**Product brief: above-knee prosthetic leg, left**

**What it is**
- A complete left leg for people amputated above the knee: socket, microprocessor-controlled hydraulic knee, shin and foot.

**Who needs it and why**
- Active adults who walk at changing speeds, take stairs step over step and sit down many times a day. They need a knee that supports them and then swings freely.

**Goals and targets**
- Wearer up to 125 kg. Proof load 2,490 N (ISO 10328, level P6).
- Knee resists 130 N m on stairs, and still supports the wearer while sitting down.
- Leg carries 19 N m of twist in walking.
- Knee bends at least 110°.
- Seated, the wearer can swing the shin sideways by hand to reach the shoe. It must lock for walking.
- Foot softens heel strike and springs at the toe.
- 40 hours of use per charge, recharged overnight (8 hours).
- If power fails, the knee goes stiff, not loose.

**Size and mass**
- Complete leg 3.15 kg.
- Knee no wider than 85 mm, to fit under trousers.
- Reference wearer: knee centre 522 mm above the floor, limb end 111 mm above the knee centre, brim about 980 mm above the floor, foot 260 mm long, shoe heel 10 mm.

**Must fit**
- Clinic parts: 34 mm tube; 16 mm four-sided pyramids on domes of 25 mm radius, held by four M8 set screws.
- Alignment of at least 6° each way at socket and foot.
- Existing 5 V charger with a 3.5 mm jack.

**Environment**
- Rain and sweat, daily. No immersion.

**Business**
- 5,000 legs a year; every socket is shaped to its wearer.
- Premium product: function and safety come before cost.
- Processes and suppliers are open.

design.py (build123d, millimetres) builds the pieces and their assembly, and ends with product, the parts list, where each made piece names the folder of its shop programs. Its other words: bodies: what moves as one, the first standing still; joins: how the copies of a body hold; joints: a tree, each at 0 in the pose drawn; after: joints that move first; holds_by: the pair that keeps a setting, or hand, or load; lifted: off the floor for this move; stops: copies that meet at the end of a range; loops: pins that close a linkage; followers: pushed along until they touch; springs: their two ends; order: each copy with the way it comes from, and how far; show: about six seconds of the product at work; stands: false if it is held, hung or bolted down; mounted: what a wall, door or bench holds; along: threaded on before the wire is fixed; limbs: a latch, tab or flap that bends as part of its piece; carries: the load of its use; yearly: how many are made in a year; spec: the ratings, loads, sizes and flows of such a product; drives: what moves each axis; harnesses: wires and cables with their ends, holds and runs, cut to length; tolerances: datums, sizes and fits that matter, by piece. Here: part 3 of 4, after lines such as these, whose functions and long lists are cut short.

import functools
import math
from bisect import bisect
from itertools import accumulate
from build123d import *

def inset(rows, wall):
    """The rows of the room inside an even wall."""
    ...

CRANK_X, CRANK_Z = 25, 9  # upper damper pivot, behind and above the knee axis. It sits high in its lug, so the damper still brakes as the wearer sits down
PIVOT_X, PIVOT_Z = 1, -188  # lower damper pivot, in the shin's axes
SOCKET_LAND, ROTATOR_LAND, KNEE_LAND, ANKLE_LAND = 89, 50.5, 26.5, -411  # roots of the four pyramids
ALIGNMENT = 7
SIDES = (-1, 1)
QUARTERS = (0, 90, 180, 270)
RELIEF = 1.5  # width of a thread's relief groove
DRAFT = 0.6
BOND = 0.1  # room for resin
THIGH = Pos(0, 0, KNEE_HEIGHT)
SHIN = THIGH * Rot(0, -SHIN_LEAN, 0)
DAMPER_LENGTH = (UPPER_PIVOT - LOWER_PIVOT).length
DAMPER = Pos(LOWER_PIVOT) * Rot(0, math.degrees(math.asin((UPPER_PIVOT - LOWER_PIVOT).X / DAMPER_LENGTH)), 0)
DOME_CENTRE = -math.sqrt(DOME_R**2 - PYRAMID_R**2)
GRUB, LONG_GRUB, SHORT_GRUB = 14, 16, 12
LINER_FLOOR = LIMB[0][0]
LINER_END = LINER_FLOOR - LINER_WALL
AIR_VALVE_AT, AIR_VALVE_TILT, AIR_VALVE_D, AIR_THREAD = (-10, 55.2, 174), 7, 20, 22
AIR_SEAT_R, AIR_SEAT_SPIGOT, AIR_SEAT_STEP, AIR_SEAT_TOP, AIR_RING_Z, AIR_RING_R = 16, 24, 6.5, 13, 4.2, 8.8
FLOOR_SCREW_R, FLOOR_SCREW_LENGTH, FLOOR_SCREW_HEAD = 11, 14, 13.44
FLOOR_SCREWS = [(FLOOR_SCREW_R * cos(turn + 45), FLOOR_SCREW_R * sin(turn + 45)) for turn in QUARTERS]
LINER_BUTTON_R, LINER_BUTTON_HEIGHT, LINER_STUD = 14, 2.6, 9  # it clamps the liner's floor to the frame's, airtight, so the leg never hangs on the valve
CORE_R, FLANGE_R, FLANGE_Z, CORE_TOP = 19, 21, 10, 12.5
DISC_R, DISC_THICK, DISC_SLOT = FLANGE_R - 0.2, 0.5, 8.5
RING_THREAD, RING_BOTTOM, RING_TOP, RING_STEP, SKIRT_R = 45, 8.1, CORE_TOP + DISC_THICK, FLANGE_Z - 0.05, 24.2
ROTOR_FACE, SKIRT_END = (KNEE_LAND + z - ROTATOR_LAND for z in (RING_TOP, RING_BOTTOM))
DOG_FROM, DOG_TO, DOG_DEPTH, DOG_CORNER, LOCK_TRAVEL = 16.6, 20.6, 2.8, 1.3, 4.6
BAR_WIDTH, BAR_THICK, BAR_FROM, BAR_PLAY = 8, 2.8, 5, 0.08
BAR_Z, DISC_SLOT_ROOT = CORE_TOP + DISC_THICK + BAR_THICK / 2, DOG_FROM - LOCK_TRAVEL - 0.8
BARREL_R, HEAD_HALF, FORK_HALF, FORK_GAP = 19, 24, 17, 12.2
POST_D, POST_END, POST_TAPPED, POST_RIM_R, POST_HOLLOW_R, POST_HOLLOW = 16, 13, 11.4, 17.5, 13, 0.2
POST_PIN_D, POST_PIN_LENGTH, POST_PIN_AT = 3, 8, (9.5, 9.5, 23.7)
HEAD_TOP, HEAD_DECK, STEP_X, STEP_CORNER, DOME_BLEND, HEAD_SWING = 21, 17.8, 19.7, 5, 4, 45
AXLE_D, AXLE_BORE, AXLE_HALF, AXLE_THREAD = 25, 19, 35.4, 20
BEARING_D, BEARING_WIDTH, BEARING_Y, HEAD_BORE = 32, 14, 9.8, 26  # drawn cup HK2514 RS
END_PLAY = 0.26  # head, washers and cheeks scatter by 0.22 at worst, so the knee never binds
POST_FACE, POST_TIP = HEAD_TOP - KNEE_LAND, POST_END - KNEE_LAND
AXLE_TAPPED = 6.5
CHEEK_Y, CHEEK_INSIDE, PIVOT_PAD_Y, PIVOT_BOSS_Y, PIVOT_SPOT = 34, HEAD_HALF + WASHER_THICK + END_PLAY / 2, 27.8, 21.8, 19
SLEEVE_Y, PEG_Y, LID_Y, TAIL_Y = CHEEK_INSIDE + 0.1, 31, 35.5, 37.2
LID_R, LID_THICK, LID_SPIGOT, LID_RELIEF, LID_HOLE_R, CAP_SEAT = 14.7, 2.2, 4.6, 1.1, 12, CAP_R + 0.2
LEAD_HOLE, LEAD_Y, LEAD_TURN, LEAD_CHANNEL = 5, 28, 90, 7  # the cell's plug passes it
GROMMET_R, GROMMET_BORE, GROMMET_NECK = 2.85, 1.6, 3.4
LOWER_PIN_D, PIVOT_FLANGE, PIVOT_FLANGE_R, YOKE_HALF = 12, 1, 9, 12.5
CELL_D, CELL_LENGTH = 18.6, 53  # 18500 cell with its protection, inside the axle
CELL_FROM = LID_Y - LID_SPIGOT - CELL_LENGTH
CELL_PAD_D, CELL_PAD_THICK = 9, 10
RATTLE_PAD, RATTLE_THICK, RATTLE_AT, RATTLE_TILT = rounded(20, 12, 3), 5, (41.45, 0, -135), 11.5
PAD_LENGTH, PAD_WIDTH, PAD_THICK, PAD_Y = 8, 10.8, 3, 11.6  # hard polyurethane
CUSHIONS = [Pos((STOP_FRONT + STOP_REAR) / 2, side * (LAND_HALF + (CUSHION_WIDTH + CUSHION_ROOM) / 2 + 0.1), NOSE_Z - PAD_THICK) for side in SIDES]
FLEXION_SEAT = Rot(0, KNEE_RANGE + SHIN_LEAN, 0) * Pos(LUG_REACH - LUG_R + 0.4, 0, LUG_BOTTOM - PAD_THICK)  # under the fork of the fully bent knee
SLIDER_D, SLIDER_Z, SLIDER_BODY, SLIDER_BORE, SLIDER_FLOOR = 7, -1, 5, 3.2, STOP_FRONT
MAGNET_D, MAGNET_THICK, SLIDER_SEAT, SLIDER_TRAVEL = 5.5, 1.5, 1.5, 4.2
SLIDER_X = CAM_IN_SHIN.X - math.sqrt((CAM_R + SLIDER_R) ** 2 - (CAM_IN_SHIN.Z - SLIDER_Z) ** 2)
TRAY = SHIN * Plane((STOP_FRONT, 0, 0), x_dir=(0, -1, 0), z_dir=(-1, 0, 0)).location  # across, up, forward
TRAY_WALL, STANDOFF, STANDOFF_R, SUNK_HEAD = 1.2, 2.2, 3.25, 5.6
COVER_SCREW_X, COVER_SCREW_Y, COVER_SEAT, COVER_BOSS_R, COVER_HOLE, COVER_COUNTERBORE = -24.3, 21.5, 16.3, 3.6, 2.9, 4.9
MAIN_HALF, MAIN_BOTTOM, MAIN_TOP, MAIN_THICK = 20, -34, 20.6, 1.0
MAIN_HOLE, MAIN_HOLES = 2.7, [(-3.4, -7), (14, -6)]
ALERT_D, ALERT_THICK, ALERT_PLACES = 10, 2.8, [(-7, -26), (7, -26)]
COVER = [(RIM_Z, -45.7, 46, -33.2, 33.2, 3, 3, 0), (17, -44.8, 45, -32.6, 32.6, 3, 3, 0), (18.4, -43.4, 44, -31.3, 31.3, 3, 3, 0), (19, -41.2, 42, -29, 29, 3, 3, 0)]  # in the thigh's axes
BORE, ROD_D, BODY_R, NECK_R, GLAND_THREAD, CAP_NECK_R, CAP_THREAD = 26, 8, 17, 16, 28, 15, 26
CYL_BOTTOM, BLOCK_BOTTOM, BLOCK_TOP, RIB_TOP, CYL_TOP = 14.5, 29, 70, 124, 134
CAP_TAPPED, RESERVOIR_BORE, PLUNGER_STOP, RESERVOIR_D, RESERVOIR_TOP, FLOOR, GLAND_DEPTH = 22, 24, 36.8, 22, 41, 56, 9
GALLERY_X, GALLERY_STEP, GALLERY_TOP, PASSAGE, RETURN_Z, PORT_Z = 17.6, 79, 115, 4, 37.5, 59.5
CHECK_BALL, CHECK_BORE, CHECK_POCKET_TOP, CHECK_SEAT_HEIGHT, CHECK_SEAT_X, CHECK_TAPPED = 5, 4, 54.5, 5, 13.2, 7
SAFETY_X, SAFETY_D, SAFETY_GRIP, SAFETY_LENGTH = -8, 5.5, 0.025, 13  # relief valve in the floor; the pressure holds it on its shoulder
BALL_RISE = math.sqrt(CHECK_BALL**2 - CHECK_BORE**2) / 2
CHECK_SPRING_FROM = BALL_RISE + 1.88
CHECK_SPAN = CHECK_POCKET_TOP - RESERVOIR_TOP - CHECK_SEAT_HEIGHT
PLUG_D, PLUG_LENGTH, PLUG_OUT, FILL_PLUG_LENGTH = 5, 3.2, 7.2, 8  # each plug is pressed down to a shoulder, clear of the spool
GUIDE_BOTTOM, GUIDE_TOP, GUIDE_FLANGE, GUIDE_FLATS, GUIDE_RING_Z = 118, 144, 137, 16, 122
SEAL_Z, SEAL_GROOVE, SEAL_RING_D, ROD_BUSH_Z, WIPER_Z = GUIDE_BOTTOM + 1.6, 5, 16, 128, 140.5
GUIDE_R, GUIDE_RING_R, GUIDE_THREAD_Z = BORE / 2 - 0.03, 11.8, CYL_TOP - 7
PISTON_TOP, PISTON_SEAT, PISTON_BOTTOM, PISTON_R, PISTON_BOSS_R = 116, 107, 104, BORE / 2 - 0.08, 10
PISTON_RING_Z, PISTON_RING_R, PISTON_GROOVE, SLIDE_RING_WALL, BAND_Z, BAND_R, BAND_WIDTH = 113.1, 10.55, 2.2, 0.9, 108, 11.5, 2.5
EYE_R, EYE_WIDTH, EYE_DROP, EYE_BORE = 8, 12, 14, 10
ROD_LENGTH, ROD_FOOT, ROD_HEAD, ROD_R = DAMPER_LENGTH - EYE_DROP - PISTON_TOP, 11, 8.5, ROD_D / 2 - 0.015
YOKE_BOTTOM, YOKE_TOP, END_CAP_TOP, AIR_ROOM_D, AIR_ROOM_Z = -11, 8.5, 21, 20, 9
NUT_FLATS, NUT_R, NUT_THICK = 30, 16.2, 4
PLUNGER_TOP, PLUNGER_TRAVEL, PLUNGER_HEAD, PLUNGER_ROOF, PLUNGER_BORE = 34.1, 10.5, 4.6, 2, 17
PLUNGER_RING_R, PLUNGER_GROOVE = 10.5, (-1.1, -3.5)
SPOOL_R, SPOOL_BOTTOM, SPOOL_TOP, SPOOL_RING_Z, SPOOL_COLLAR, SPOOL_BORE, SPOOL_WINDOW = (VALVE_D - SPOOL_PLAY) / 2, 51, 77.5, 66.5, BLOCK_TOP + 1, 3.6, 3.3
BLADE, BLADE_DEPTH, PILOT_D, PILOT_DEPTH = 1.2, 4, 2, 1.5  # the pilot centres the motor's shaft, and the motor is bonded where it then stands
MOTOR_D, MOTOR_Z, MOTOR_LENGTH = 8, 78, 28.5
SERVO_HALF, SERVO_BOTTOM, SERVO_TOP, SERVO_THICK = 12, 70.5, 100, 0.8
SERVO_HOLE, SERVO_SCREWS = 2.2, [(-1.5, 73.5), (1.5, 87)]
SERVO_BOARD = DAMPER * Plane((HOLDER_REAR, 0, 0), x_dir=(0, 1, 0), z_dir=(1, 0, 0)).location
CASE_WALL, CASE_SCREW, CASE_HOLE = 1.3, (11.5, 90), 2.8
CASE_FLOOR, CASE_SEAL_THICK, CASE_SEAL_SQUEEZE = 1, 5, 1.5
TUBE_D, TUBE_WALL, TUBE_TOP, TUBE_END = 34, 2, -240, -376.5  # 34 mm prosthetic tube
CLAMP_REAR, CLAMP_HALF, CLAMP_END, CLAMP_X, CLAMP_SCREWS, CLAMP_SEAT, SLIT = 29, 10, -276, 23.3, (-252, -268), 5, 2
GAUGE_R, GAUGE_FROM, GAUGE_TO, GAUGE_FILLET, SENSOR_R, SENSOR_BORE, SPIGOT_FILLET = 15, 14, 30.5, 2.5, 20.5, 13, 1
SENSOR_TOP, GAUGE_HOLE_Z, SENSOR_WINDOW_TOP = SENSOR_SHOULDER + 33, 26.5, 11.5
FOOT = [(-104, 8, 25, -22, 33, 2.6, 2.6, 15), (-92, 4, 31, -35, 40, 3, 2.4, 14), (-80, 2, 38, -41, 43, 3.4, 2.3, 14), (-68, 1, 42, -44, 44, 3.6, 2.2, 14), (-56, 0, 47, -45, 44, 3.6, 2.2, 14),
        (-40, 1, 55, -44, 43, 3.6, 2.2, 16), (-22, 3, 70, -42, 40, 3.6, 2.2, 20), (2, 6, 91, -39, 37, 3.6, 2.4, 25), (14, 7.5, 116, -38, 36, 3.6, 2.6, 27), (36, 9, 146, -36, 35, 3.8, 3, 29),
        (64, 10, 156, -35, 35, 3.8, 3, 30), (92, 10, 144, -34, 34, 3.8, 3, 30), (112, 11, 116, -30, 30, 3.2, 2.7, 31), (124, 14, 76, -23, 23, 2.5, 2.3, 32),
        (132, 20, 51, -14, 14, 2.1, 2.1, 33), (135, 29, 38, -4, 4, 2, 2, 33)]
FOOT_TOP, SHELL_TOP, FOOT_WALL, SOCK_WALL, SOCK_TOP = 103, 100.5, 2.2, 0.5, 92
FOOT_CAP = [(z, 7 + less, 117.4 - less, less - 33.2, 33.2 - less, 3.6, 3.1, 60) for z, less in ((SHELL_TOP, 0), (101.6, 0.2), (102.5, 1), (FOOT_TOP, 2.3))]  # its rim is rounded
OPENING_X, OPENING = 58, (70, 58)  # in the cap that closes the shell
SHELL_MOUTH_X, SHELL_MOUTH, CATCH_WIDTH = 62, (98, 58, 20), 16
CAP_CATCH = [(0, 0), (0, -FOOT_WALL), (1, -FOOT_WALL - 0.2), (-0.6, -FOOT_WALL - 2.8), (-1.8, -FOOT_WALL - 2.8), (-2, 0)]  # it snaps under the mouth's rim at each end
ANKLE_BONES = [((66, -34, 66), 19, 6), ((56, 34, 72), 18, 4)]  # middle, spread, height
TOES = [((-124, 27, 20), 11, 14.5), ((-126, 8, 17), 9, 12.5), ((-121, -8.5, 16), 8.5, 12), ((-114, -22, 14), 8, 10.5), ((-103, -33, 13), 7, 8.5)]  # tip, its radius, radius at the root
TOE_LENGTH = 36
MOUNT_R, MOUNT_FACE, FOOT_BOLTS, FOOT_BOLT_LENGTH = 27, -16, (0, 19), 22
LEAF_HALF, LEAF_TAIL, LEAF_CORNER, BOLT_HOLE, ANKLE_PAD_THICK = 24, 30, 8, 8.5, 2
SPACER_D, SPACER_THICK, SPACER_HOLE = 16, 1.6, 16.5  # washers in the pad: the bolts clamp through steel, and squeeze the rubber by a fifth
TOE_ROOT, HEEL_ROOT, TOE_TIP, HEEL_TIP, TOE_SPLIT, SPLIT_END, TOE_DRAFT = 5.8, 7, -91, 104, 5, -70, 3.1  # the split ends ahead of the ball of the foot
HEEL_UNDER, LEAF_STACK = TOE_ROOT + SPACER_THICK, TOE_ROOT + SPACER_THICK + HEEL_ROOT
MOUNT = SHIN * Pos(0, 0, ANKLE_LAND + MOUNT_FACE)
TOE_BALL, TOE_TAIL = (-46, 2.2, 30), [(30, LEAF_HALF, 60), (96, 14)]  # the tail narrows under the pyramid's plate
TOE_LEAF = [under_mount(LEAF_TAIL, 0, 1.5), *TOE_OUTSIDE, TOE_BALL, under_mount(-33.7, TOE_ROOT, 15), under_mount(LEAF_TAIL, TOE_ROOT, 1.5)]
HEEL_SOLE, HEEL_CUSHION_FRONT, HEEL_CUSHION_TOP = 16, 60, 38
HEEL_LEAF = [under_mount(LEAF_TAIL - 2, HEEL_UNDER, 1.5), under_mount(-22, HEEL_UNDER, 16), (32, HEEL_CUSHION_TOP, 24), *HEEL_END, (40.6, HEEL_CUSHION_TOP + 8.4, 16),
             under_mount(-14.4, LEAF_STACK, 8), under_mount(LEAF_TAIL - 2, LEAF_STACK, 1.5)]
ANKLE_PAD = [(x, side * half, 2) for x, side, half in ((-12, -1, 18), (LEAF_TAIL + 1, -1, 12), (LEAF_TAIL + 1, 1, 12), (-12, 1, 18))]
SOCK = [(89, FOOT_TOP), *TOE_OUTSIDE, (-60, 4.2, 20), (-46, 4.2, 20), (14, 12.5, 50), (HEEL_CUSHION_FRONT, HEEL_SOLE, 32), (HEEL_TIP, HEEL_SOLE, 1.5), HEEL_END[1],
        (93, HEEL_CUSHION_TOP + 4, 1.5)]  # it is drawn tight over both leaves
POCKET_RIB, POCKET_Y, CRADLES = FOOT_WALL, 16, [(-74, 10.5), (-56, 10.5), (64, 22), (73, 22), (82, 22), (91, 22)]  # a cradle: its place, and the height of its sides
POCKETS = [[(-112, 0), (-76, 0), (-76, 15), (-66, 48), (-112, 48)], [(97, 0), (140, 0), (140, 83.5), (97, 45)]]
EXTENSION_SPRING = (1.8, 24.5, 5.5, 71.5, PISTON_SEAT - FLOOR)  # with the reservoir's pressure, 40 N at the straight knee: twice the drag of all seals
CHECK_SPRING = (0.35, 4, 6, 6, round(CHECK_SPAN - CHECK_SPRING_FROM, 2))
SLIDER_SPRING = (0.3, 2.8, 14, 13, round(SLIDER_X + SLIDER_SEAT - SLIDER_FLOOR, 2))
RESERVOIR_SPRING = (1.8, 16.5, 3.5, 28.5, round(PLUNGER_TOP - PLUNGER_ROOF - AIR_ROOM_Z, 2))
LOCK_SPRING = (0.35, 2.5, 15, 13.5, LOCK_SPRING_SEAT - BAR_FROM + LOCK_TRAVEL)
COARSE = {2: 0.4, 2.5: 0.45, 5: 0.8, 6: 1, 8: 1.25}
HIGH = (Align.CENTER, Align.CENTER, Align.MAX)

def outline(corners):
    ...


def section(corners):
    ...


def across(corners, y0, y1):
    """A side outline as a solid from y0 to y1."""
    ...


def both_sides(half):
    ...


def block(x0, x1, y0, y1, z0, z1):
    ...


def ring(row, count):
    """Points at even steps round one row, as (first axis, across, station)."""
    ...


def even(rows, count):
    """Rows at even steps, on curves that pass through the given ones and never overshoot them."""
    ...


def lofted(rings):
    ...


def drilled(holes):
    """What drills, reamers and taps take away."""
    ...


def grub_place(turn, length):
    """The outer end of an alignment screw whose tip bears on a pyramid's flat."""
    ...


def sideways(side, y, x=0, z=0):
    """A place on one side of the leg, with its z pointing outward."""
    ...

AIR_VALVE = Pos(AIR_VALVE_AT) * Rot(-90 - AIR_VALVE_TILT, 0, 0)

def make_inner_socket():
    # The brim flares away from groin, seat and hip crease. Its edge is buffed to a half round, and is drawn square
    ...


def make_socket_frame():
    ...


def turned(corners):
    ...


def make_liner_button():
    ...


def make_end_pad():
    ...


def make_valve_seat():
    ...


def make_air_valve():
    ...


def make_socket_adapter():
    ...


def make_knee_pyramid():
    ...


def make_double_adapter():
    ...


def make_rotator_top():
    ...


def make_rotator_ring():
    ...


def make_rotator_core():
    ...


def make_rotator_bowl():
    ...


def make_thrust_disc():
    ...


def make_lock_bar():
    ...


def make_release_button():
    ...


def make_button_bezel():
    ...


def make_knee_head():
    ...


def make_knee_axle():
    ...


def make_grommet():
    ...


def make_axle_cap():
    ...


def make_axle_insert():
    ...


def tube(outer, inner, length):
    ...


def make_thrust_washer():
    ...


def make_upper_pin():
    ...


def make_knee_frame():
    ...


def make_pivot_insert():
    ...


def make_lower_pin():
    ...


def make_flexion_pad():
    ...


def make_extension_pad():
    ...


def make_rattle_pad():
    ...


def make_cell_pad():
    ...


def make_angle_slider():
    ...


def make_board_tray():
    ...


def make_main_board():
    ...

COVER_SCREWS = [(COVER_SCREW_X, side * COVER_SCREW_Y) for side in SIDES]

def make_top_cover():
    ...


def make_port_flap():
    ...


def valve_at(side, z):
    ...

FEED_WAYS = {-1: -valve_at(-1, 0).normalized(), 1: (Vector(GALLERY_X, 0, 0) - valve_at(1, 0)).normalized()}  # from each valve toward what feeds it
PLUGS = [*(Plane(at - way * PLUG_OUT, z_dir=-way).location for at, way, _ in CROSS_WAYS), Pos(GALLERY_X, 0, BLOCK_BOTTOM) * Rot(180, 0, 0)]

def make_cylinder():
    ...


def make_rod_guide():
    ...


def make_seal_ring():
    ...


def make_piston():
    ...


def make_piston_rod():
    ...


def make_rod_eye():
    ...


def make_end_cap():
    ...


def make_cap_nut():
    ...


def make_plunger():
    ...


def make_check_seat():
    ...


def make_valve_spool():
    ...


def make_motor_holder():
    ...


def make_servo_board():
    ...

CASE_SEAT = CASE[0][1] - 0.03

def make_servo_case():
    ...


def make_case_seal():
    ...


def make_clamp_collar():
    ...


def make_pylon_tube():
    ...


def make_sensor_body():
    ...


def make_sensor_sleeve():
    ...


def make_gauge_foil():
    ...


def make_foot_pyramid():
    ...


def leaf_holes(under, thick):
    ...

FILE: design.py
def leaf_tip(tip, root):
    """The rounded end of a leaf, seen from above."""
    half = math.copysign(LEAF_HALF, tip)
    return [(root, -half), (tip, -half, LEAF_CORNER), (tip, half, LEAF_CORNER), (root, half)]


def leaf(corners, plan, holes=(), draft=0):
    with BuildPart() as piece:
        with BuildSketch():
            add(outline(plan))
        extrude(amount=FOOT_TOP + 5, taper=draft)
        add(across(corners, -LEAF_HALF - 1, LEAF_HALF + 1), mode=Mode.INTERSECT)
        for cut in drilled(holes):
            add(cut, mode=Mode.SUBTRACT)
    return piece.part


TOE_PLAN = [*TOE_TAIL[::-1], *leaf_tip(TOE_TIP - 0.7, 0)[1:3], *((x, -y, *r) for x, y, *r in TOE_TAIL)]
TOE_HOLES, HEEL_HOLES = leaf_holes(0, TOE_ROOT), leaf_holes(HEEL_UNDER, HEEL_ROOT)
SPLIT = [(TOE_TIP - 5, TOE_SPLIT / 2), (SPLIT_END, TOE_SPLIT / 2), (SPLIT_END, -TOE_SPLIT / 2, 0, TOE_SPLIT / 2), (TOE_TIP - 5, -TOE_SPLIT / 2)]


def make_toe_leaf():
    with BuildPart() as piece:
        add(leaf(TOE_LEAF, TOE_PLAN, TOE_HOLES, TOE_DRAFT))
        extrude(outline(SPLIT), FOOT_TOP, mode=Mode.SUBTRACT)  # the split toe follows uneven ground
    return piece.part


def make_heel_leaf():
    return leaf(HEEL_LEAF, leaf_tip(HEEL_TIP + 0.02, 0), HEEL_HOLES)


def make_heel_cushion():
    with BuildPart() as cushion:
        with BuildSketch(Plane.XY.offset(HEEL_CUSHION_TOP)), Locations(((HEEL_CUSHION_FRONT + HEEL_TIP) / 2, 0)):
            RectangleRounded(HEEL_TIP - HEEL_CUSHION_FRONT, 2 * LEAF_HALF, LEAF_CORNER)
        extrude(amount=HEEL_SOLE - HEEL_CUSHION_TOP, taper=2 * DRAFT)
    return cushion.part


def make_ankle_pad():
    with BuildPart() as piece:
        extrude(outline(ANKLE_PAD), ANKLE_PAD_THICK)
        with Locations(*((x, 0) for x in FOOT_BOLTS)):
            Hole(SPACER_HOLE / 2)
    return piece.part


def foot_skin(wall):
    rows = even(FOOT, 44)
    if wall:
        rows = [row for row in inset(rows, wall) if FOOT[0][0] + wall <= row[0] <= FOOT[-1][0] - wall]
    rings = [[Vector(p.Z, p.Y, p.X) for p in ring(row, 40)] for row in rows]
    for middle, spread, height in ANKLE_BONES:
        rings = [[p + Vector(0, math.copysign(height, middle[1]) * math.exp(-((p - Vector(middle)).length / spread) ** 2), 0) for p in points] for points in rings]
    return lofted(rings)


def sock_form(layer):
    with BuildPart() as form:
        with BuildSketch(Plane.XZ.offset(-LEAF_HALF - layer)):
            add(outline(SOCK))
            offset(amount=layer)
        extrude(amount=2 * (LEAF_HALF + layer))
    return form.part


def pocket_ribs():
    ribs = [across(pocket, side * POCKET_Y - POCKET_RIB / 2, side * POCKET_Y + POCKET_RIB / 2) for pocket in POCKETS for side in SIDES]
    ribs += [Solid.extrude(Plane.YZ.offset(x - POCKET_RIB / 2) * outline(both_sides([(LEAF_HALF, top), (50, top + 16), (50, -1)])), (POCKET_RIB, 0, 0)) for x, top in CRADLES]
    return [rib - sock_form(SOCK_WALL + BOND) for rib in ribs]


@functools.cache
def foot_form(wall=0):
    """The foot's outside, or with a wall the last that it is moulded on."""
    with BuildPart() as foot:
        add(foot_skin(wall))
        split(bisect_by=Plane.XY.offset(SHELL_TOP - wall), keep=Keep.BOTTOM)
        for tip, tip_r, root_r in TOES:
            toe = [(0, wall), (tip_r - wall - 0.3, wall, tip_r - wall - 0.5), (root_r - wall, TOE_LENGTH, 40), (tip_r - wall - 3, 1.8 * TOE_LENGTH), (0, 1.8 * TOE_LENGTH)]
            revolve(Pos(tip) * Rot(0, 90, 0) * section(toe), Axis(tip, (1, 0, 0)))
        if wall:
            with BuildSketch(Plane.XY.offset(SHELL_TOP - wall)), Locations((SHELL_MOUTH_X, 0)):
                RectangleRounded(*SHELL_MOUTH)
            extrude(amount=25)
            for rib in pocket_ribs():
                add(rib, mode=Mode.SUBTRACT)
    return foot.part

def make_foot_shell():
    with BuildPart() as shell:
        add(foot_form())
        add(foot_form(FOOT_WALL), mode=Mode.SUBTRACT)
    return shell.part


def make_foot_cap():
    with BuildPart() as cap:
        add(lofted([ring(row, 40) for row in FOOT_CAP]))
        with BuildSketch(Plane.XY.offset(SHELL_TOP)), Locations((OPENING_X, 0)):
            SlotOverall(*OPENING)
        extrude(amount=FOOT_TOP - SHELL_TOP + 1, mode=Mode.SUBTRACT)
        with Locations((SHELL_MOUTH_X, 0, SHELL_TOP)), PolarLocations(SHELL_MOUTH[0] / 2, 2):
            add(across(CAP_CATCH, -CATCH_WIDTH / 2, CATCH_WIDTH / 2))
    return cap.part


def make_sock():
    with BuildPart() as sock:
        add(sock_form(SOCK_WALL + BOND / 2))
        add(sock_form(BOND / 2), mode=Mode.SUBTRACT)
        split(bisect_by=Plane.XY.offset(SOCK_TOP), keep=Keep.BOTTOM)
    return sock.part


# ================================================================ bought parts
def screw(head, d, length, key, depth):
    """head: its outline from the top's edge down to the shank."""
    with BuildPart() as piece:
        revolve(section([(0, head[0][1]), *head, (d / 2, -length, -min(0.6, 0.12 * d)), (0, -length)]), Axis.Z)
        with BuildSketch(Plane.XY.offset(head[0][1])):
            RegularPolygon(key / 2, 6, major_radius=False)
        extrude(amount=-depth, mode=Mode.SUBTRACT)
    return piece.part


def make_set_screw(d, length):
    return screw([(d / 2, 0)], d, length, d / 2, min(0.4 * length, 4.7))


def make_cap_screw(d, length):
    head, key = {2: (3.8, 1.5), 2.5: (4.5, 2), 5: (8.5, 4)}[d]
    return screw([(head / 2, d, -0.08 * d), (head / 2, 0), (d / 2, 0)], d, length, key, 0.55 * d)


def make_button_screw(length):
    return screw([(3, 4.4), (7, 0.7, 0, 7.5), (7, 0), (4, 0)], 8, length, 5, 2.6)


def make_sunk_screw(d, length):
    return screw([(1.12 * d, 0), (d / 2, -0.62 * d)], d, length, {2.5: 1.5, 6: 4}[d], 0.44 * d)


def make_taper_plug():
    with BuildPart() as plug:
        Cone(4.05 - FILL_PLUG_LENGTH / 32, 4.05, FILL_PLUG_LENGTH, align=HIGH)
        chamfer(plug.edges().filter_by(GeomType.CIRCLE), 0.6)
        with BuildSketch():
            RegularPolygon(2, 6, major_radius=False)
        extrude(amount=-4, mode=Mode.SUBTRACT)
    return plug.part


def make_nut():
    with BuildPart() as nut:
        with BuildSketch():
            RegularPolygon(2.5, 6, major_radius=False)
            Circle(1.25, mode=Mode.SUBTRACT)
        extrude(amount=2)
    return nut.part


def make_o_ring(bore, cord):
    with BuildPart() as piece:
        Torus((bore + cord) / 2, cord / 2)
    return piece.part


def make_ball():
    with BuildPart() as ball:
        Sphere(CHECK_BALL / 2)
    return ball.part


def make_spring(wire, outside, coils, free, fitted):
    return tube(outside, outside - 2 * wire, fitted)


def make_round(d, length, edge=0.3):
    return turned([(0, 0), (d / 2, 0, -edge), (d / 2, length, -edge), (0, length)])


def make_spring_pin(d, length):
    with BuildPart() as pin:
        Cylinder(d / 2, length, align=HIGH)
        chamfer(pin.edges().filter_by(GeomType.CIRCLE), 0.2 * d, 0.1 * d)
        Cylinder(0.3 * d, length, align=HIGH, mode=Mode.SUBTRACT)
        add(block(-0.06 * d, 0.06 * d, -d, 0, -length, 0), mode=Mode.SUBTRACT)
    return pin.part


def make_flanged_bush():
    return turned([(LOWER_PIN_D / 2, 1, 1), (10, 1), (10, 0), (LOWER_PIN_D / 2 + 1, 0), (LOWER_PIN_D / 2 + 1, -8, -0.3), (LOWER_PIN_D / 2, -8)])


def make_bearing_cup():
    r, lip = BEARING_D / 2, AXLE_D / 2 + 0.1
    return turned([(lip + 0.4, 0), (r, 0, 0.8), (r, BEARING_WIDTH, 0.8), (lip, BEARING_WIDTH), (lip, BEARING_WIDTH - 3), (r - 1, BEARING_WIDTH - 3), (r - 1, 1), (lip + 0.4, 1)])


def make_bearing_needles():
    with BuildPart() as needles:
        with Locations((0, 0, 1.1)):
            add(tube(AXLE_D + 3.7, AXLE_D + 1.5, 9.8))
        with Locations((0, 0, 6)), PolarLocations(AXLE_D / 2 + 1.25, 26):
            Cylinder(1.24, 8.4)
    return needles.part


def make_motor():
    return turned([(1, 0), (MOTOR_D / 2, 0, -0.2), (MOTOR_D / 2, MOTOR_LENGTH, -0.4), (0, MOTOR_LENGTH), (0, 4), (1, 4)])


def make_motor_shaft():
    with BuildPart() as shaft:
        with Locations((0, 0, 4)):
            Cylinder(PILOT_D / 2 - 0.02, 8.3, align=HIGH)
        for side in SIDES:
            add(block(-2, 2, side * (BLADE / 2 - 0.02), side * 2, -5, -1.7), mode=Mode.SUBTRACT)
    return shaft.part


SOCKET_JOINT = THIGH * Pos(0, 0, SOCKET_LAND) * Rot(180, 0, 0)
ROTATOR_JOINT = THIGH * Pos(0, 0, ROTATOR_LAND)
KNEE_JOINT = THIGH * Pos(0, 0, KNEE_LAND)
ANKLE_JOINT = SHIN * Pos(0, 0, ANKLE_LAND)
AXLE_PLACE = SHIN * sideways(-1, 0) * Rot(0, 0, LEAD_TURN)
GROMMETS = [AXLE_PLACE * Pos(GROMMET_NECK - AXLE_D / 2, 0, LEAD_Y) * Rot(0, 90, 0), ANKLE_JOINT * sideways(1, GAUGE_R, 0, GAUGE_HOLE_Z)]
SLIDER = SHIN * Pos(SLIDER_X, 0, SLIDER_Z) * Rot(0, 90, 0)
CHECKS = [DAMPER * Pos(0, 0, RESERVOIR_TOP + CHECK_SEAT_HEIGHT), DAMPER * Pos(CHECK_SEAT_X, 0, RETURN_Z) * Rot(0, 90, 0)]
SPOOLS = [DAMPER * Plane(valve_at(side, 0), x_dir=FEED_WAYS[side], z_dir=(0, 0, 1)).location for side in SIDES]  # both stand open

if __name__ == "__main__":
    grub, long_grub, short_grub, plug = make_set_screw(8, GRUB), make_set_screw(8, LONG_GRUB), make_set_screw(8, SHORT_GRUB), make_round(PLUG_D, PLUG_LENGTH, 0.2)
    bush = tube(EYE_BORE, ROD_D + 0.03, EYE_WIDTH)
    assembly = Compound(children=[
        THIGH * make_inner_socket(),  # Inner socket-1
        THIGH * make_socket_frame(),  # Socket frame-1
        THIGH * AIR_VALVE * make_valve_seat(),  # Valve seat-1
        THIGH * AIR_VALVE * make_air_valve(),  # Air valve-1
        THIGH * AIR_VALVE * Pos(0, 0, AIR_RING_Z) * make_o_ring(17.5, 1.5),  # Socket O-ring-1
        *[THIGH * Pos(x, y, LINER_END - 0.1) * make_sunk_screw(6, FLOOR_SCREW_LENGTH) for x, y in FLOOR_SCREWS],  # Plate screw
        THIGH * Pos(0, 0, LINER_FLOOR) * make_liner_button(),  # Liner button-1
        THIGH * make_end_pad(),  # End pad-1
        SOCKET_JOINT * make_socket_adapter(),  # Socket adapter-1
        ROTATOR_JOINT * make_double_adapter(),  # Double adapter-1
        *[joint * grub_place(turn, GRUB) * grub for joint in (SOCKET_JOINT, ANKLE_JOINT) for turn in QUARTERS],  # Alignment screw
        *[ROTATOR_JOINT * grub_place(turn, LONG_GRUB) * long_grub for turn in QUARTERS],  # Adapter screw
        ROTATOR_JOINT * make_rotator_top(),  # Rotator top-1
        KNEE_JOINT * make_rotator_core(),  # Rotator core-1
        KNEE_JOINT * make_rotator_ring(),  # Rotator ring-1
        KNEE_JOINT * make_rotator_bowl(),  # Rotator bowl-1
        KNEE_JOINT * Pos(0, 0, CORE_TOP) * make_thrust_disc(),  # Thrust disc-1
        KNEE_JOINT * Pos(0, 0, CORE_TOP + DISC_THICK) * make_lock_bar(),  # Lock bar-1
        KNEE_JOINT * sideways(1, BAR_FROM - LOCK_TRAVEL, 0, BAR_Z) * make_spring(*LOCK_SPRING),  # Lock spring-1
        KNEE_JOINT * make_release_button(),  # Release button-1
        KNEE_JOINT * make_button_bezel(),  # Button bezel-1
        *[KNEE_JOINT * grub_place(turn, SHORT_GRUB) * short_grub for turn in QUARTERS],  # Core screw
        KNEE_JOINT * make_knee_pyramid(),  # Knee pyramid-1
        THIGH * Pos(POST_PIN_AT) * make_spring_pin(POST_PIN_D, POST_PIN_LENGTH),  # Post pin-1
        THIGH * make_knee_head(),  # Knee head-1
        *[THIGH * sideways(side, BEARING_Y) * make_bearing_cup() for side in SIDES],  # Bearing cup
        *[THIGH * sideways(side, BEARING_Y) * make_bearing_needles() for side in SIDES],  # Bearing needles
        THIGH * sideways(1, 0, CRANK_X, CRANK_Z) * make_upper_pin(),  # Upper pin-1
        SHIN * make_knee_frame(),  # Knee frame-1
        AXLE_PLACE * make_knee_axle(),  # Knee axle-1
        *[SHIN * sideways(side, 0) * make_axle_insert() for side in SIDES],  # Axle insert
        *[SHIN * sideways(side, LID_Y) * make_axle_cap() for side in SIDES],  # Axle cap
        *[SHIN * sideways(side, HEAD_HALF + END_PLAY / 2) * make_thrust_washer() for side in SIDES],  # Thrust washer
        SHIN * sideways(1, CELL_FROM) * make_round(CELL_D, CELL_LENGTH),  # Cell-1
        AXLE_PLACE * Pos(CELL_PAD_D / 2, 0, -CELL_FROM) * make_cell_pad(),  # Cell pad-1
        *[place * make_grommet() for place in GROMMETS],  # Grommet
        *[SHIN * place * make_extension_pad() for place in CUSHIONS],  # Extension pad
        *[SHIN * FLEXION_SEAT * Pos(0, side * PAD_Y, 0) * make_flexion_pad() for side in SIDES],  # Flexion pad
        SLIDER * make_angle_slider(),  # Angle slider-1
        SLIDER * Pos(0, 0, -SLIDER_BODY) * tube(MAGNET_D, SLIDER_BORE, MAGNET_THICK),  # Slider magnet-1
        SLIDER * Pos(0, 0, SLIDER_SEAT) * Rot(180, 0, 0) * make_spring(*SLIDER_SPRING),  # Slider spring-1
        TRAY * make_board_tray(),  # Board tray-1
        TRAY * Pos(0, 0, STANDOFF) * make_main_board(),  # Main board-1
        *[TRAY * Pos(x, y, 0.1) * Rot(180, 0, 0) * make_sunk_screw(2.5, 6) for x, y in MAIN_HOLES],  # Board screw
        *[TRAY * Pos(x, y, STANDOFF + MAIN_THICK) * make_nut() for x, y in MAIN_HOLES],  # Board nut
        TRAY * Pos(*ALERT_PLACES[0], TRAY_WALL - ALERT_THICK) * make_round(ALERT_D, ALERT_THICK),  # Beeper-1
        TRAY * Pos(*ALERT_PLACES[1], TRAY_WALL - ALERT_THICK) * make_round(ALERT_D, ALERT_THICK),  # Vibrator-1
        THIGH * make_top_cover(),  # Top cover-1
        *[THIGH * Pos(x, y, COVER_SEAT) * make_cap_screw(2.5, 16) for x, y in COVER_SCREWS],  # Cover screw
        THIGH * Pos(0, 0, COVER[-1][0]) * make_port_flap(),  # Port flap-1
        SHIN * Pos(RATTLE_AT) * Rot(0, RATTLE_TILT - 90, 0) * make_rattle_pad(),  # Rattle pad-1
        *[SHIN * sideways(side, PIVOT_PAD_Y, PIVOT_X, PIVOT_Z) * make_pivot_insert() for side in SIDES],  # Pivot insert
        SHIN * sideways(1, 0, PIVOT_X, PIVOT_Z) * make_lower_pin(),  # Lower pin-1
        *[SHIN * sideways(side, PIVOT_PAD_Y + PIVOT_FLANGE, PIVOT_X, PIVOT_Z) * make_button_screw(10) for side in SIDES],  # Pivot screw
        DAMPER * make_cylinder(),  # Cylinder-1
        DAMPER * make_end_cap(),  # End cap-1
        *[DAMPER * sideways(side, YOKE_HALF) * make_flanged_bush() for side in SIDES],  # Pivot bush
        DAMPER * Pos(0, 0, CYL_BOTTOM - NUT_THICK) * make_cap_nut(),  # Cap nut-1
        DAMPER * Pos(0, 0, PLUNGER_TOP) * make_plunger(),  # Plunger-1
        DAMPER * Pos(0, 0, PLUNGER_TOP + sum(PLUNGER_GROOVE) / 2) * make_o_ring(20.35, 1.78),  # Plunger O-ring-1
        DAMPER * Pos(0, 0, AIR_ROOM_Z) * make_spring(*RESERVOIR_SPRING),  # Reservoir spring-1
        DAMPER * Pos(SAFETY_X, 0, FLOOR - SAFETY_LENGTH) * make_round(SAFETY_D + SAFETY_GRIP, SAFETY_LENGTH),  # Relief valve-1
        DAMPER * Pos(0, 0, RESERVOIR_TOP) * make_check_seat(),  # Check seat-1
        *[place * Pos(0, 0, BALL_RISE) * make_ball() for place in CHECKS],  # Check ball
        *[place * Pos(0, 0, CHECK_SPRING_FROM) * make_spring(*CHECK_SPRING) for place in CHECKS],  # Check spring
        CHECKS[1] * Pos(0, 0, CHECK_SPAN + FILL_PLUG_LENGTH) * make_taper_plug(),  # Check plug-1
        *[DAMPER * place * Pos(0, 0, -PLUG_LENGTH) * plug for place in PLUGS],  # Passage plug
        DAMPER * Pos(0, 0, FLOOR) * make_spring(*EXTENSION_SPRING),  # Extension spring-1
        DAMPER * make_rod_guide(),  # Rod guide-1
        DAMPER * Pos(0, 0, GUIDE_RING_Z) * make_o_ring(23.5, 1.5),  # Guide O-ring-1
        DAMPER * Pos(0, 0, SEAL_Z + SEAL_GROOVE) * turned([(4.1, 0), (6.9, 0), (7, -3.3), (6.6, -4), (6.1, -4), (5.5, -2.2), (4.9, -4), (4.4, -4), (3.95, -3.3)]),  # Rod seal-1
        DAMPER * make_seal_ring(),  # Seal ring-1
        DAMPER * Pos(0, 0, WIPER_Z) * turned([(4.5, 0), (6, 0), (6, 3.5), (5, 3.5), (4.3, 4.5), (3.95, 4.5), (4.5, 2.5)]),  # Wiper-1
        DAMPER * Pos(0, 0, ROD_BUSH_Z) * bush,  # Lined bush-1
        DAMPER * sideways(1, -EYE_WIDTH / 2, 0, DAMPER_LENGTH) * bush,  # Lined bush-2
        DAMPER * make_piston(),  # Piston-1
        DAMPER * Pos(0, 0, PISTON_RING_Z) * make_o_ring(20.35, 1.78),  # Piston O-ring-1
        DAMPER * Pos(0, 0, PISTON_RING_Z - 1) * tube(BORE, BORE - 2 * SLIDE_RING_WALL, 2),  # Slide ring-1
        DAMPER * Pos(0, 0, BAND_Z + 0.05) * tube(BORE - 0.04, 2 * BAND_R, BAND_WIDTH - 0.1),  # Guide band-1
        DAMPER * Pos(0, 0, PISTON_TOP) * make_piston_rod(),  # Piston rod-1
        DAMPER * sideways(-1, 0, 0, DAMPER_LENGTH) * make_rod_eye(),  # Rod eye-1
        *[place * make_valve_spool() for place in SPOOLS],  # Valve spool
        *[place * Pos(0, 0, SPOOL_RING_Z) * make_o_ring(5.3, 1) for place in SPOOLS],  # Spool O-ring
        *[place * Pos(0, 0, SPOOL_COLLAR + 0.5) * tube(6.5, 4, 3) for place in SPOOLS],  # Valve magnet
        *[place * Pos(0, 0, MOTOR_Z) * make_motor() for place in SPOOLS],  # Valve motor
        *[place * Pos(0, 0, MOTOR_Z) * make_motor_shaft() for place in SPOOLS],  # Valve motor shaft
        DAMPER * make_motor_holder(),  # Motor holder-1
        SERVO_BOARD * make_servo_board(),  # Servo board-1
        *[SERVO_BOARD * Pos(y, z, SERVO_THICK) * make_cap_screw(2, 5) for y, z in SERVO_SCREWS],  # Servo screw
        DAMPER * make_servo_case(),  # Servo case-1
        DAMPER * Pos(0, 0, RIB_TOP - CASE_SEAL_SQUEEZE / 2) * make_case_seal(),  # Case seal-1
        *[DAMPER * sideways(side, CASE_SEAT, *CASE_SCREW) * make_cap_screw(2.5, 6) for side in SIDES],  # Case screw
        SHIN * make_clamp_collar(),  # Clamp collar-1
        *[SHIN * sideways(1, CLAMP_SEAT, CLAMP_X, z) * make_cap_screw(5, 14) for z in CLAMP_SCREWS],  # Clamp screw
        SHIN * Pos(0, 0, TUBE_END) * make_pylon_tube(),  # Pylon tube-1
        ANKLE_JOINT * make_sensor_body(),  # Sensor body-1
        ANKLE_JOINT * make_gauge_foil(),  # Gauge foil-1
        SHIN * make_sensor_sleeve(),  # Sensor sleeve-1
        ANKLE_JOINT * make_foot_pyramid(),  # Foot pyramid-1
        Pos() * make_toe_leaf(),  # Toe leaf-1
        MOUNT * Pos(0, 0, -TOE_ROOT - (SPACER_THICK + ANKLE_PAD_THICK) / 2) * make_ankle_pad(),  # Ankle pad-1
        *[MOUNT * Pos(x, 0, -HEEL_UNDER) * tube(SPACER_D, 8.4, SPACER_THICK) for x in FOOT_BOLTS],  # Leaf spacer
        Pos() * make_heel_leaf(),  # Heel leaf-1
        Pos() * make_heel_cushion(),  # Heel cushion-1
        *[MOUNT * Pos(x, 0, -LEAF_STACK) * Rot(180, 0, 0) * make_button_screw(FOOT_BOLT_LENGTH) for x in FOOT_BOLTS],  # Foot bolt
        Pos() * make_sock(),  # Sock-1
        Pos() * make_foot_shell(),  # Foot shell-1
        Pos() * make_foot_cap(),  # Foot cap-1
    ])


# ================================================================ product
def made(name, material, finish, **more):
    return {name: {"folder": name.lower().replace(" ", "_"), "material": material, "finish": finish, **more}}


def bought(name, what, material=None, finish=None, grams=None, **more):
    return {name: {"bought": what, **({"material": material, "finish": finish, "grams": grams} if material else {}), **more}}


def stainless(name, what):
    return {name: {"bought": what, "material": "stainless steel 304", "finish": "stainless steel"}}


def high_tensile(name, what):
    """Class 10.9, or 45H for a set screw; zinc flake coated."""
    return {name: {"bought": what, "material": "alloy steel 42CrMo4", "finish": "zinc steel"}}


def thread(male, d, pitch, z0, z1):
    return {"male": male, "d": d, "pitch": pitch, "from": [0, 0, z0], "to": [0, 0, z1]}


def copies(*names):
    """Copy names: a piece's name alone is its one copy, (name, count) its first copies."""
    return [f"{name}-{k + 1}" for name, count in (n if isinstance(n, tuple) else (n, 1) for n in names) for k in range(count)]


def at(place, x=0, y=0, z=0):
    return [round(v, 3) for v in (place * Pos(x, y, z)).position]


def way(place, x=0, y=0, z=1):
    return [round(v, 5) for v in ((place * Pos(x, y, z)).position - place.position).normalized()]


def put(names, direction=None, travel=30, **more):
    return {"put": [names] if isinstance(names, str) else names, **({"from": direction, "travel": travel} if direction else {}), **more}


def from_sides(name, travel=30):
    return [put(f"{name}-{k + 1}", [0, side, 0], travel) for k, side in enumerate(SIDES)]


def grubs(name, first, joint):
    return [put(f"{name}-{first + k}", way(joint * grub_place(turn, 0)), 20) for k, turn in enumerate(QUARTERS)]


def alignment(name, first, joint, receiver, on, moves, pyramid):
    """A pyramid joint: it tilts on its dome once its four screws are backed off."""
    screws = [{"name": f"{name} screw {k + 1}", "type": "screw", "pitch": COARSE[8], "on": receiver, "moves": f"{name} screw {k + 1}", "at": at(joint * grub_place(turn, 0)),
               "axis": way(joint * grub_place(turn, 0)), "range": [0, 12 * 360], "comes_out": True} for k, turn in enumerate(QUARTERS)]
    return [{"name": f"{name} alignment", "type": "ball", "on": on, "moves": moves, "at": at(joint, z=DOME_CENTRE), "axis": way(joint),
             "range": {"tilt": [-ALIGNMENT, ALIGNMENT], "lean": [-ALIGNMENT, ALIGNMENT], "turn": [-1, 1]},  # a square pyramid only tilts; this turn is its play
             "after": {s["name"]: BACK_OFF for s in screws},  # in practice one screw is backed off and the opposite one run in
             "holds_by": [f"Alignment screw-{first}", pyramid]}, *screws]


def gait(seconds, knee, flexion=0, extension=0, button=0, rotation=0):
    held = {f"socket alignment.{move}": 0 for move in ("tilt", "lean", "turn")}
    return {"move": {"knee": knee, "flexion valve": flexion, "extension valve": extension, "button": button, "rotation": rotation, **held}, "seconds": seconds}


def on_main(ref, **more):
    return {"board": "Main board-1", "ref": ref, **more}


def lead(copy, place, point, out, row):
    """Where a bought unit's own wires leave it."""
    return {"on": copy, "by": "lead", "at": at(place, *point), "out": way(place, *out), "row": way(place, *row), "pitch": 1}


def taped(x, y, z, along=(0, 0, 1)):
    """A tape on the inside of the frame, in the shin's axes."""
    return {"by": "tape", "on": "Knee frame-1", "at": at(SHIN, x, y, z), "along": way(SHIN, *along)}


def grommet(k, **more):
    return {"by": f"Grommet-{k}", "at": at(GROMMETS[k - 1], z=-GROMMET_NECK / 2), "along": way(GROMMETS[k - 1]), **more}


def wires(listed, start, end, size):
    """Pin to pin, in the listed order."""
    return [[net, f"{start}.{k}", f"{end}.{k}", f"{size} {colour}", amps] for k, (net, colour, amps) in enumerate(listed, 1)]


def inline(other, out, **more):
    """One half of the plug pair in the pylon tube."""
    return {"body": "shin", "by": "PicoBlade 4", "at": at(SHIN, z=-305), "out": out, "row": [0, 1, 0], "mates": f"{other}.plug", **more}


SIGNAL = 0.01
CELL_WIRES = [("+BATT", "red", 0.7), ("NTC", "yellow", SIGNAL), ("GND", "black", 0.7)]
SERVO_WIRES = [("OIL_NTC", "violet", SIGNAL), ("EXT_POS", "grey", SIGNAL), ("EXT_A", "orange", SIGNAL), ("EXT_B", "yellow", SIGNAL), ("VSYS", "red", 0.55), ("GND", "black", 0.55),
               ("FLEX_B", "green", SIGNAL), ("FLEX_A", "blue", SIGNAL), ("FLEX_POS", "white", SIGNAL)]
GAUGE_WIRES = [("+3V3", "red", SIGNAL), ("SIG_N", "white", SIGNAL), ("SIG_P", "green", SIGNAL), ("GND", "black", SIGNAL)]
BACK_OFF = 1260
WEARER, PROOF = 1226, 2490  # N, for 125 kg; the proof force is that of ISO 10328 level P6
KNEE_MOMENT, TWIST, OIL_BAR = 130, 19, 140  # N m on stairs, N m about the leg, and the pressure that holds the first at 66 degrees of bend
RELIEF_BAR = 150  # above this the knee yields, at any angle
UP, DOWN = [0, 0, 1], [0, 0, -1]
SHIN_UP, SHIN_DOWN, ROD_UP, ROD_DOWN, ROD_REAR = way(SHIN), way(SHIN, z=-1), way(DAMPER), way(DAMPER, z=-1), way(DAMPER, 1, 0, 0)
STROKE = DAMPER_LENGTH - math.hypot(PIVOT_X, PIVOT_Z) + math.hypot(CRANK_X, CRANK_Z)
RESERVE = [round(PLUNGER_TOP - PLUNGER_STOP + end, 1) for end in (0, PLUNGER_TRAVEL)]
VALVES = ("flexion valve", "extension valve")
AL6061, AL7075, TITANIUM, SPRING_STEEL = "aluminium 6061-T6", "aluminium 7075-T6", "titanium grade 5", "spring steel"
HARD_STAINLESS = "stainless steel 420"
PALE, GREY, HARD_COAT = "#d4d6d2 plastic", "#9a9ea0 anodised", "#6f7478 anodised"
GEAR_MOTOR, BEARING = "coreless planetary gear motor 8 mm, 64:1, 3.7 V 0.2 A, 160 rpm, 0.03 N m, leads", "drawn cup needle bearing HK2514 RS, 25 x 32 x 14, sealed"

product = {
    "name": "Above-knee prosthetic leg with a microprocessor hydraulic knee",
    "yearly": 5000,
    "pieces": {
        **made("Inner socket", "LDPE", "#b4c0c8 plastic"),
        **made("Socket frame", "aluminium A356", "#26282a paint"),

        **made("Valve seat", "LDPE", "#dfe2df plastic", threads=[thread(False, AIR_THREAD, 1, AIR_SEAT_STEP + RELIEF, AIR_SEAT_TOP)]),
        **made("End pad", "foam", "grey foam"),
        **made("Liner button", AL6061, "aluminium", threads=[thread(True, 6, 1, -LINER_STUD, -RELIEF)]),
        **made("Socket adapter", TITANIUM, "polished titanium"),
        **made("Double adapter", TITANIUM, "polished titanium"),
        **made("Rotator top", TITANIUM, "polished titanium", threads=[thread(False, RING_THREAD, 1, SKIRT_END, ROTOR_FACE - RELIEF)]),
        **made("Rotator core", HARD_STAINLESS, "stainless steel"),
        **made("Rotator ring", HARD_STAINLESS, "stainless steel", threads=[thread(True, RING_THREAD, 1, RING_BOTTOM, RING_TOP)]),
        **made("Rotator bowl", "ABS", "#a3a5a2 plastic"),
        **made("Thrust disc", "PET", "white plastic"),
        **made("Lock bar", HARD_STAINLESS, "stainless steel"),
        **made("Lock spring", "stainless steel 304", "stainless steel"),
        **made("Release button", "ABS", PALE),
        **made("Button bezel", "ABS", "black plastic"),
        **made("Knee pyramid", TITANIUM, "polished titanium", threads=[thread(True, POST_D, 1, POST_TIP, POST_FACE - RELIEF)]),
        **made("Knee head", AL7075, "aluminium", threads=[thread(False, POST_D, 1, POST_TAPPED, HEAD_TOP)]),
        **made("Upper pin", HARD_STAINLESS, "#3a3b3d steel"),
        **made("Knee frame", "aluminium A356", "#3d3f3f paint"),
        **made("Knee axle", "bearing steel 100Cr6", "bright steel", threads=[thread(False, AXLE_THREAD, 1, side * AXLE_HALF, side * (AXLE_HALF - AXLE_TAPPED)) for side in SIDES]),
        **made("Axle insert", AL7075, "aluminium"),
        **made("Axle cap", AL6061, "aluminium", threads=[thread(True, AXLE_THREAD, 1, -LID_SPIGOT, -LID_RELIEF)]),
        **made("Thrust washer", "PET", "white plastic"),
        **made("Cell pad", "foam", "grey foam"),
        **made("Grommet", "rubber NBR", "black rubber"),
        **made("Extension pad", "TPU", "black plastic"),
        **made("Flexion pad", "TPU", "black plastic"),
        **made("Angle slider", "acetal (POM)", "white plastic"),
        **made("Slider spring", "stainless steel 304", "stainless steel"),
        **made("Board tray", "PC-ABS", "black plastic"),
        **made("Main board", "FR4", "green"),
        **made("Top cover", "PC-ABS", PALE),
        **made("Port flap", "TPE", "#55585a plastic"),
        **made("Rattle pad", "foam", "grey foam"),
        **made("Pivot insert", "stainless steel 303", "stainless steel"),
        **made("Lower pin", HARD_STAINLESS, "stainless steel"),
        **made("Cylinder", AL6061, HARD_COAT, threads=[thread(False, GLAND_THREAD, 1, CYL_TOP - GLAND_DEPTH + RELIEF, CYL_TOP), thread(False, 8, 1, RESERVOIR_TOP, RESERVOIR_TOP + CHECK_TAPPED),
                                                       thread(False, CAP_THREAD, 1, CYL_BOTTOM, CAP_TAPPED - 1)]),
        **made("End cap", AL7075, "aluminium", threads=[thread(True, CAP_THREAD, 1, YOKE_TOP + RELIEF, END_CAP_TOP)]),
        **made("Cap nut", AL7075, "aluminium", threads=[thread(False, CAP_THREAD, 1, 0, NUT_THICK)]),
        **made("Plunger", "acetal (POM)", "white plastic"),
        **made("Reservoir spring", SPRING_STEEL, "zinc steel"),
        **made("Check seat", "brass C360", "brass", threads=[thread(True, 8, 1, RELIEF, CHECK_SEAT_HEIGHT)]),
        **made("Check spring", "stainless steel 304", "stainless steel"),
        **made("Extension spring", SPRING_STEEL, "steel"),
        **made("Rod guide", AL7075, GREY, threads=[thread(True, GLAND_THREAD, 1, GUIDE_THREAD_Z, CYL_TOP - RELIEF)]),
        **made("Seal ring", AL7075, "aluminium"),
        **made("Piston", AL7075, "aluminium", threads=[thread(False, 6, 1, PISTON_BOTTOM, PISTON_TOP)]),
        **made("Piston rod", "alloy steel 42CrMo4", "chrome", threads=[thread(True, 6, 1, -ROD_FOOT, -RELIEF), thread(True, 6, 1, ROD_LENGTH + RELIEF, ROD_LENGTH + ROD_HEAD)]),
        **made("Rod eye", AL7075, "aluminium", threads=[{"male": False, "d": 6, "pitch": 1, "from": [0, -EYE_DROP, 0], "to": [0, -EYE_BORE / 2, 0]}]),
        **made("Valve spool", HARD_STAINLESS, "stainless steel"),
        **made("Motor holder", "PC-ABS", "black plastic"),
        **made("Servo board", "FR4", "green"),
        **made("Servo case", "PC-ABS", "#c4c4bc plastic"),
        **made("Case seal", "foam", "grey foam"),
        **made("Clamp collar", AL6061, GREY),
        **made("Pylon tube", AL7075, GREY),
        **made("Sensor body", HARD_STAINLESS, "stainless steel"),
        **made("Sensor sleeve", "ABS", "#8f9696 plastic"),
        **made("Foot pyramid", TITANIUM, "polished titanium"),
        **made("Toe leaf", SPRING_STEEL, "black paint"),
        **made("Heel leaf", AL7075, "black anodised"),
        **made("Heel cushion", "foam", "grey foam"),
        **made("Ankle pad", "rubber NBR", "black rubber"),
        **made("Foot shell", "TPU", "#d2a173 plastic"),
        **made("Foot cap", "TPU", "#d2a173 plastic"),
        **bought("Air valve", "one-way suction socket valve M22x1, with push button", "PC", "white plastic", 7, threads=[thread(True, AIR_THREAD, 1, AIR_SEAT_STEP + RELIEF, AIR_SEAT_TOP)]),
        **bought("Plate screw", f"ISO10642 M6x{FLOOR_SCREW_LENGTH}"),
        **high_tensile("Alignment screw", f"ISO4026 M8x{GRUB}"),
        **high_tensile("Adapter screw", f"ISO4026 M8x{LONG_GRUB}"),
        **bought("Core screw", f"ISO4026 M8x{SHORT_GRUB}"),
        **bought("Post pin", f"slotted spring pin ISO 8752 {POST_PIN_D} x {POST_PIN_LENGTH}, heavy duty, 6.32 kN", SPRING_STEEL, "blackened steel", 0.26),
        **bought("Bearing cup", BEARING, "case-hardened sheet steel", "bright steel", 13),
        **bought("Bearing needles", BEARING, "bearing steel 100Cr6", "bright steel", 9),
        **bought("Cell", "lithium-ion cell 18500, 3.7 V, 2000 mAh, with protection board, thermistor and leads", "lithium cell", "blue plastic", 36),
        **bought("Slider magnet", "ring magnet 5.5 x 3.2 x 1.5, magnetised along, neodymium", "neodymium", "nickel", 0.2),
        **bought("Valve magnet", "ring magnet 6.5 x 4 x 3, magnetised across, neodymium", "neodymium", "nickel", 0.5),
        **stainless("Board screw", "ISO10642 M2.5x6"),
        **stainless("Board nut", "ISO4032 M2.5"),
        **stainless("Cover screw", "ISO4762 M2.5x16"),
        **bought("Beeper", "magnetic beeper 10 x 2.8, 3.7 V 80 mA, leads", "PBT", "black plastic", 0.6),
        **bought("Vibrator", "coin vibrator 10 x 2.8, 3.7 V 80 mA, leads", "steel", "nickel", 0.9),
        **stainless("Pivot screw", "ISO7380 M8x10"),
        **bought("Pivot bush", "flanged composite bush 12 x 14 x 9, flange 20", "mild steel strip with sintered bronze and PTFE lining", "tin-plated steel", 4),
        **bought("Lined bush", "wrapped composite bush 8 x 10 x 12", "mild steel strip with sintered bronze and PTFE lining", "tin-plated steel", 2.5),
        **bought("Check ball", f"BALL {CHECK_BALL}"),
        **bought("Check plug", "taper screw plug DIN906 M8x1, steel, hexagon socket 4", "mild steel S235", "blackened steel", 2.5,
                 threads=[{**thread(True, 8, 1, 0, -FILL_PLUG_LENGTH), "taper": "1:16"}]),
        **bought("Passage plug", f"short expansion sealing plug {PLUG_D} x {PLUG_LENGTH}, with taper pin, 350 bar", "aluminium", "aluminium", 0.2),
        **bought("Relief valve", f"press-in pressure relief valve insert {SAFETY_D} x {SAFETY_LENGTH}, opens at {RELIEF_BAR} bar", "stainless steel 303", "stainless steel", 1.5),
        **bought("Socket O-ring", "ORING 17.5x1.5", "rubber NBR", "black rubber", 0.1),
        **bought("Guide O-ring", "ORING 23.5x1.5", "rubber NBR", "black rubber", 0.2),
        **bought("Piston O-ring", "ORING 20.35x1.78", "rubber NBR", "black rubber", 0.2),
        **bought("Plunger O-ring", "ORING 20.35x1.78", "rubber NBR", "black rubber", 0.2),
        **bought("Slide ring", "piston slide ring 26 x 24.2 x 2, 400 bar", "PTFE", "brown plastic", 0.4, flexible=True),
        **bought("Spool O-ring", "ORING 5.3x1", "rubber NBR", "black rubber", 0.02),
        **bought("Rod seal", "low-friction U-cup for an 8 mm rod, 14 x 4, 250 bar", "polyurethane 93 shore a", "blue", 0.4),
        **bought("Wiper", "metal-cased rod wiper 8 x 12 x 3.5", "rubber NBR", "black rubber", 0.5),
        **bought("Guide band", "split piston guide ring 26 x 23 x 2.4", "PTFE", "brown plastic", 0.8, flexible=True),
        **bought("Valve motor", GEAR_MOTOR, "steel", "nickel", 6),
        **bought("Valve motor shaft", GEAR_MOTOR, "steel", "bright steel", 0.2),
        **bought("Servo screw", "ISO4762 M2x5"),
        **stainless("Case screw", "ISO4762 M2.5x6"),
        **high_tensile("Clamp screw", "ISO4762 M5x14"),
        **bought("Gauge foil", "foil strain gauge full bridge, 1000 ohm, 3.3 V, with leads", "polyimide", "#c07a20 plastic", 0.3, flexible=True),
        **bought("Foot bolt", f"ISO7380 M8x{FOOT_BOLT_LENGTH}"),
        **bought("Leaf spacer", "ISO7089 M8"),
        **bought("Sock", "knitted polyethylene foot sock, size 26", "fabric", "black fabric", 12),
    },
    "bodies": {
        "socket": copies("Inner socket", "Socket frame", "Valve seat", "Air valve", "Socket O-ring", ("Plate screw", 4), "Liner button", "End pad", "Socket adapter"),
        "adapters": copies("Double adapter", ("Adapter screw", 4), "Rotator top", "Rotator ring", "Rotator bowl", "Thrust disc", "Lock spring", "Button bezel"),
        "button": copies("Release button", "Lock bar"),
        "head": copies("Rotator core", ("Core screw", 4), "Knee pyramid", "Post pin", "Knee head", ("Bearing cup", 2), "Upper pin"),
        "shin": copies("Knee frame", "Knee axle", ("Bearing needles", 2), ("Axle insert", 2), ("Axle cap", 2), ("Thrust washer", 2), "Cell", "Cell pad", ("Extension pad", 2), ("Flexion pad", 2),
                       "Slider spring", "Board tray", "Main board", ("Board screw", 2), ("Board nut", 2), "Beeper", "Vibrator", "Top cover", ("Cover screw", 2), "Port flap", "Grommet",
                       "Rattle pad", ("Pivot insert", 2), "Lower pin", ("Pivot screw", 2), "Clamp collar", ("Clamp screw", 2)),
        "slider": copies("Angle slider", "Slider magnet"),
        "cylinder": copies("Cylinder", "End cap", ("Pivot bush", 2), "Cap nut", "Check seat", ("Check ball", 2), ("Check spring", 2), "Check plug", ("Passage plug", len(PLUGS)),
                           "Extension spring", "Rod guide", "Guide O-ring", "Rod seal", "Seal ring", "Wiper", "Lined bush", ("Valve motor", 2), "Motor holder", "Servo board",
                           ("Servo screw", 2), "Servo case", "Case seal", ("Case screw", 2), "Reservoir spring", "Relief valve"),
        "plunger": copies("Plunger", "Plunger O-ring"),
        "rod": [*copies("Piston rod", "Piston", "Piston O-ring", "Slide ring", "Guide band", "Rod eye"), "Lined bush-2"],
        **{valve: [f"{name}-{k + 1}" for name in ("Valve spool", "Spool O-ring", "Valve magnet", "Valve motor shaft")] for k, valve in enumerate(VALVES)},
        "pylon": [*copies("Pylon tube", "Sensor body", "Gauge foil", "Sensor sleeve"), "Grommet-2"],
        "foot": copies("Foot pyramid", "Toe leaf", "Ankle pad", ("Leaf spacer", 2), "Heel leaf", "Heel cushion", ("Foot bolt", 2), "Sock", "Foot shell", "Foot cap"),
        **{f"{name} screw {k + 1}": [f"Alignment screw-{first + k}"] for name, first in (("socket", 1), ("ankle", 5)) for k in range(4)},
    },
    "joins": [
        ["Valve seat-1", "Inner socket-1", "weld"], ["End pad-1", "Liner button-1", "glue"], ["Release button-1", "Lock bar-1", "glue"],
        ["Button bezel-1", "Rotator bowl-1", "glue"], ["Upper pin-1", "Knee head-1", "press"], ["Clamp collar-1", "Knee frame-1", "glue"], ["Port flap-1", "Top cover-1", "snap"],
        ["Grommet-1", "Knee axle-1", "snap"], ["Rattle pad-1", "Knee frame-1", "glue"], ["Cell pad-1", "Cell-1", "glue"], ["Slider magnet-1", "Angle slider-1", "press"],
        ["Beeper-1", "Board tray-1", "glue"], ["Vibrator-1", "Board tray-1", "glue"], ["Seal ring-1", "Rod guide-1", "press"], ["Wiper-1", "Rod guide-1", "press"],
        ["Lined bush-1", "Rod guide-1", "press"], ["Lined bush-2", "Rod eye-1", "press"], ["Sensor body-1", "Pylon tube-1", "glue"], ["Gauge foil-1", "Sensor body-1", "glue"],
        ["Sensor sleeve-1", "Pylon tube-1", "glue"], ["Grommet-2", "Sensor body-1", "snap"], ["Post pin-1", "Knee pyramid-1", "press"], ["Post pin-1", "Knee head-1", "press"],
        *([f"{a}-1", f"{b}-1", "glue"] for a, b in (  # thread locker of medium strength, which a spanner undoes
            ("Rotator ring", "Rotator top"), ("Knee pyramid", "Knee head"), ("Piston", "Piston rod"), ("Rod eye", "Piston rod"), ("Rod guide", "Cylinder"), ("Check seat", "Cylinder"),
            ("Cap nut", "End cap"))),
        *([f"{a}-{k}", b, "glue"] for k in (1, 2) for a, b in (  # likewise
            ("Pivot screw", "Lower pin-1"), ("Foot bolt", "Foot pyramid-1"), ("Axle cap", "Knee axle-1"), ("Board nut", f"Board screw-{k}"))),
        ["Rotator bowl-1", "Rotator top-1", "glue"], ["Case seal-1", "Cylinder-1", "glue"], ["Heel cushion-1", "Heel leaf-1", "glue"], ["Foot cap-1", "Foot shell-1", "snap"],
        ["Check plug-1", "Cylinder-1", "glue"],  # hydraulic thread sealant
        *([copy, "Cylinder-1", "press"] for copy in copies("Relief valve", ("Passage plug", len(PLUGS)))),
        *(join for k in (1, 2) for join in (
            [f"Bearing cup-{k}", "Knee head-1", "press"], [f"Axle insert-{k}", "Knee frame-1", "glue"], [f"Flexion pad-{k}", "Knee frame-1", "glue"],
            ["Knee axle-1", f"Axle insert-{k}", "press"], [f"Extension pad-{k}", "Knee frame-1", "glue"], [f"Pivot insert-{k}", "Knee frame-1", "glue"],
            [f"Pivot insert-{k}", "Clamp collar-1", "glue"],
            [f"Pivot bush-{k}", "End cap-1", "press"], [f"Valve magnet-{k}", f"Valve spool-{k}", "glue"], [f"Valve motor-{k}", "Motor holder-1", "glue"])),
    ],
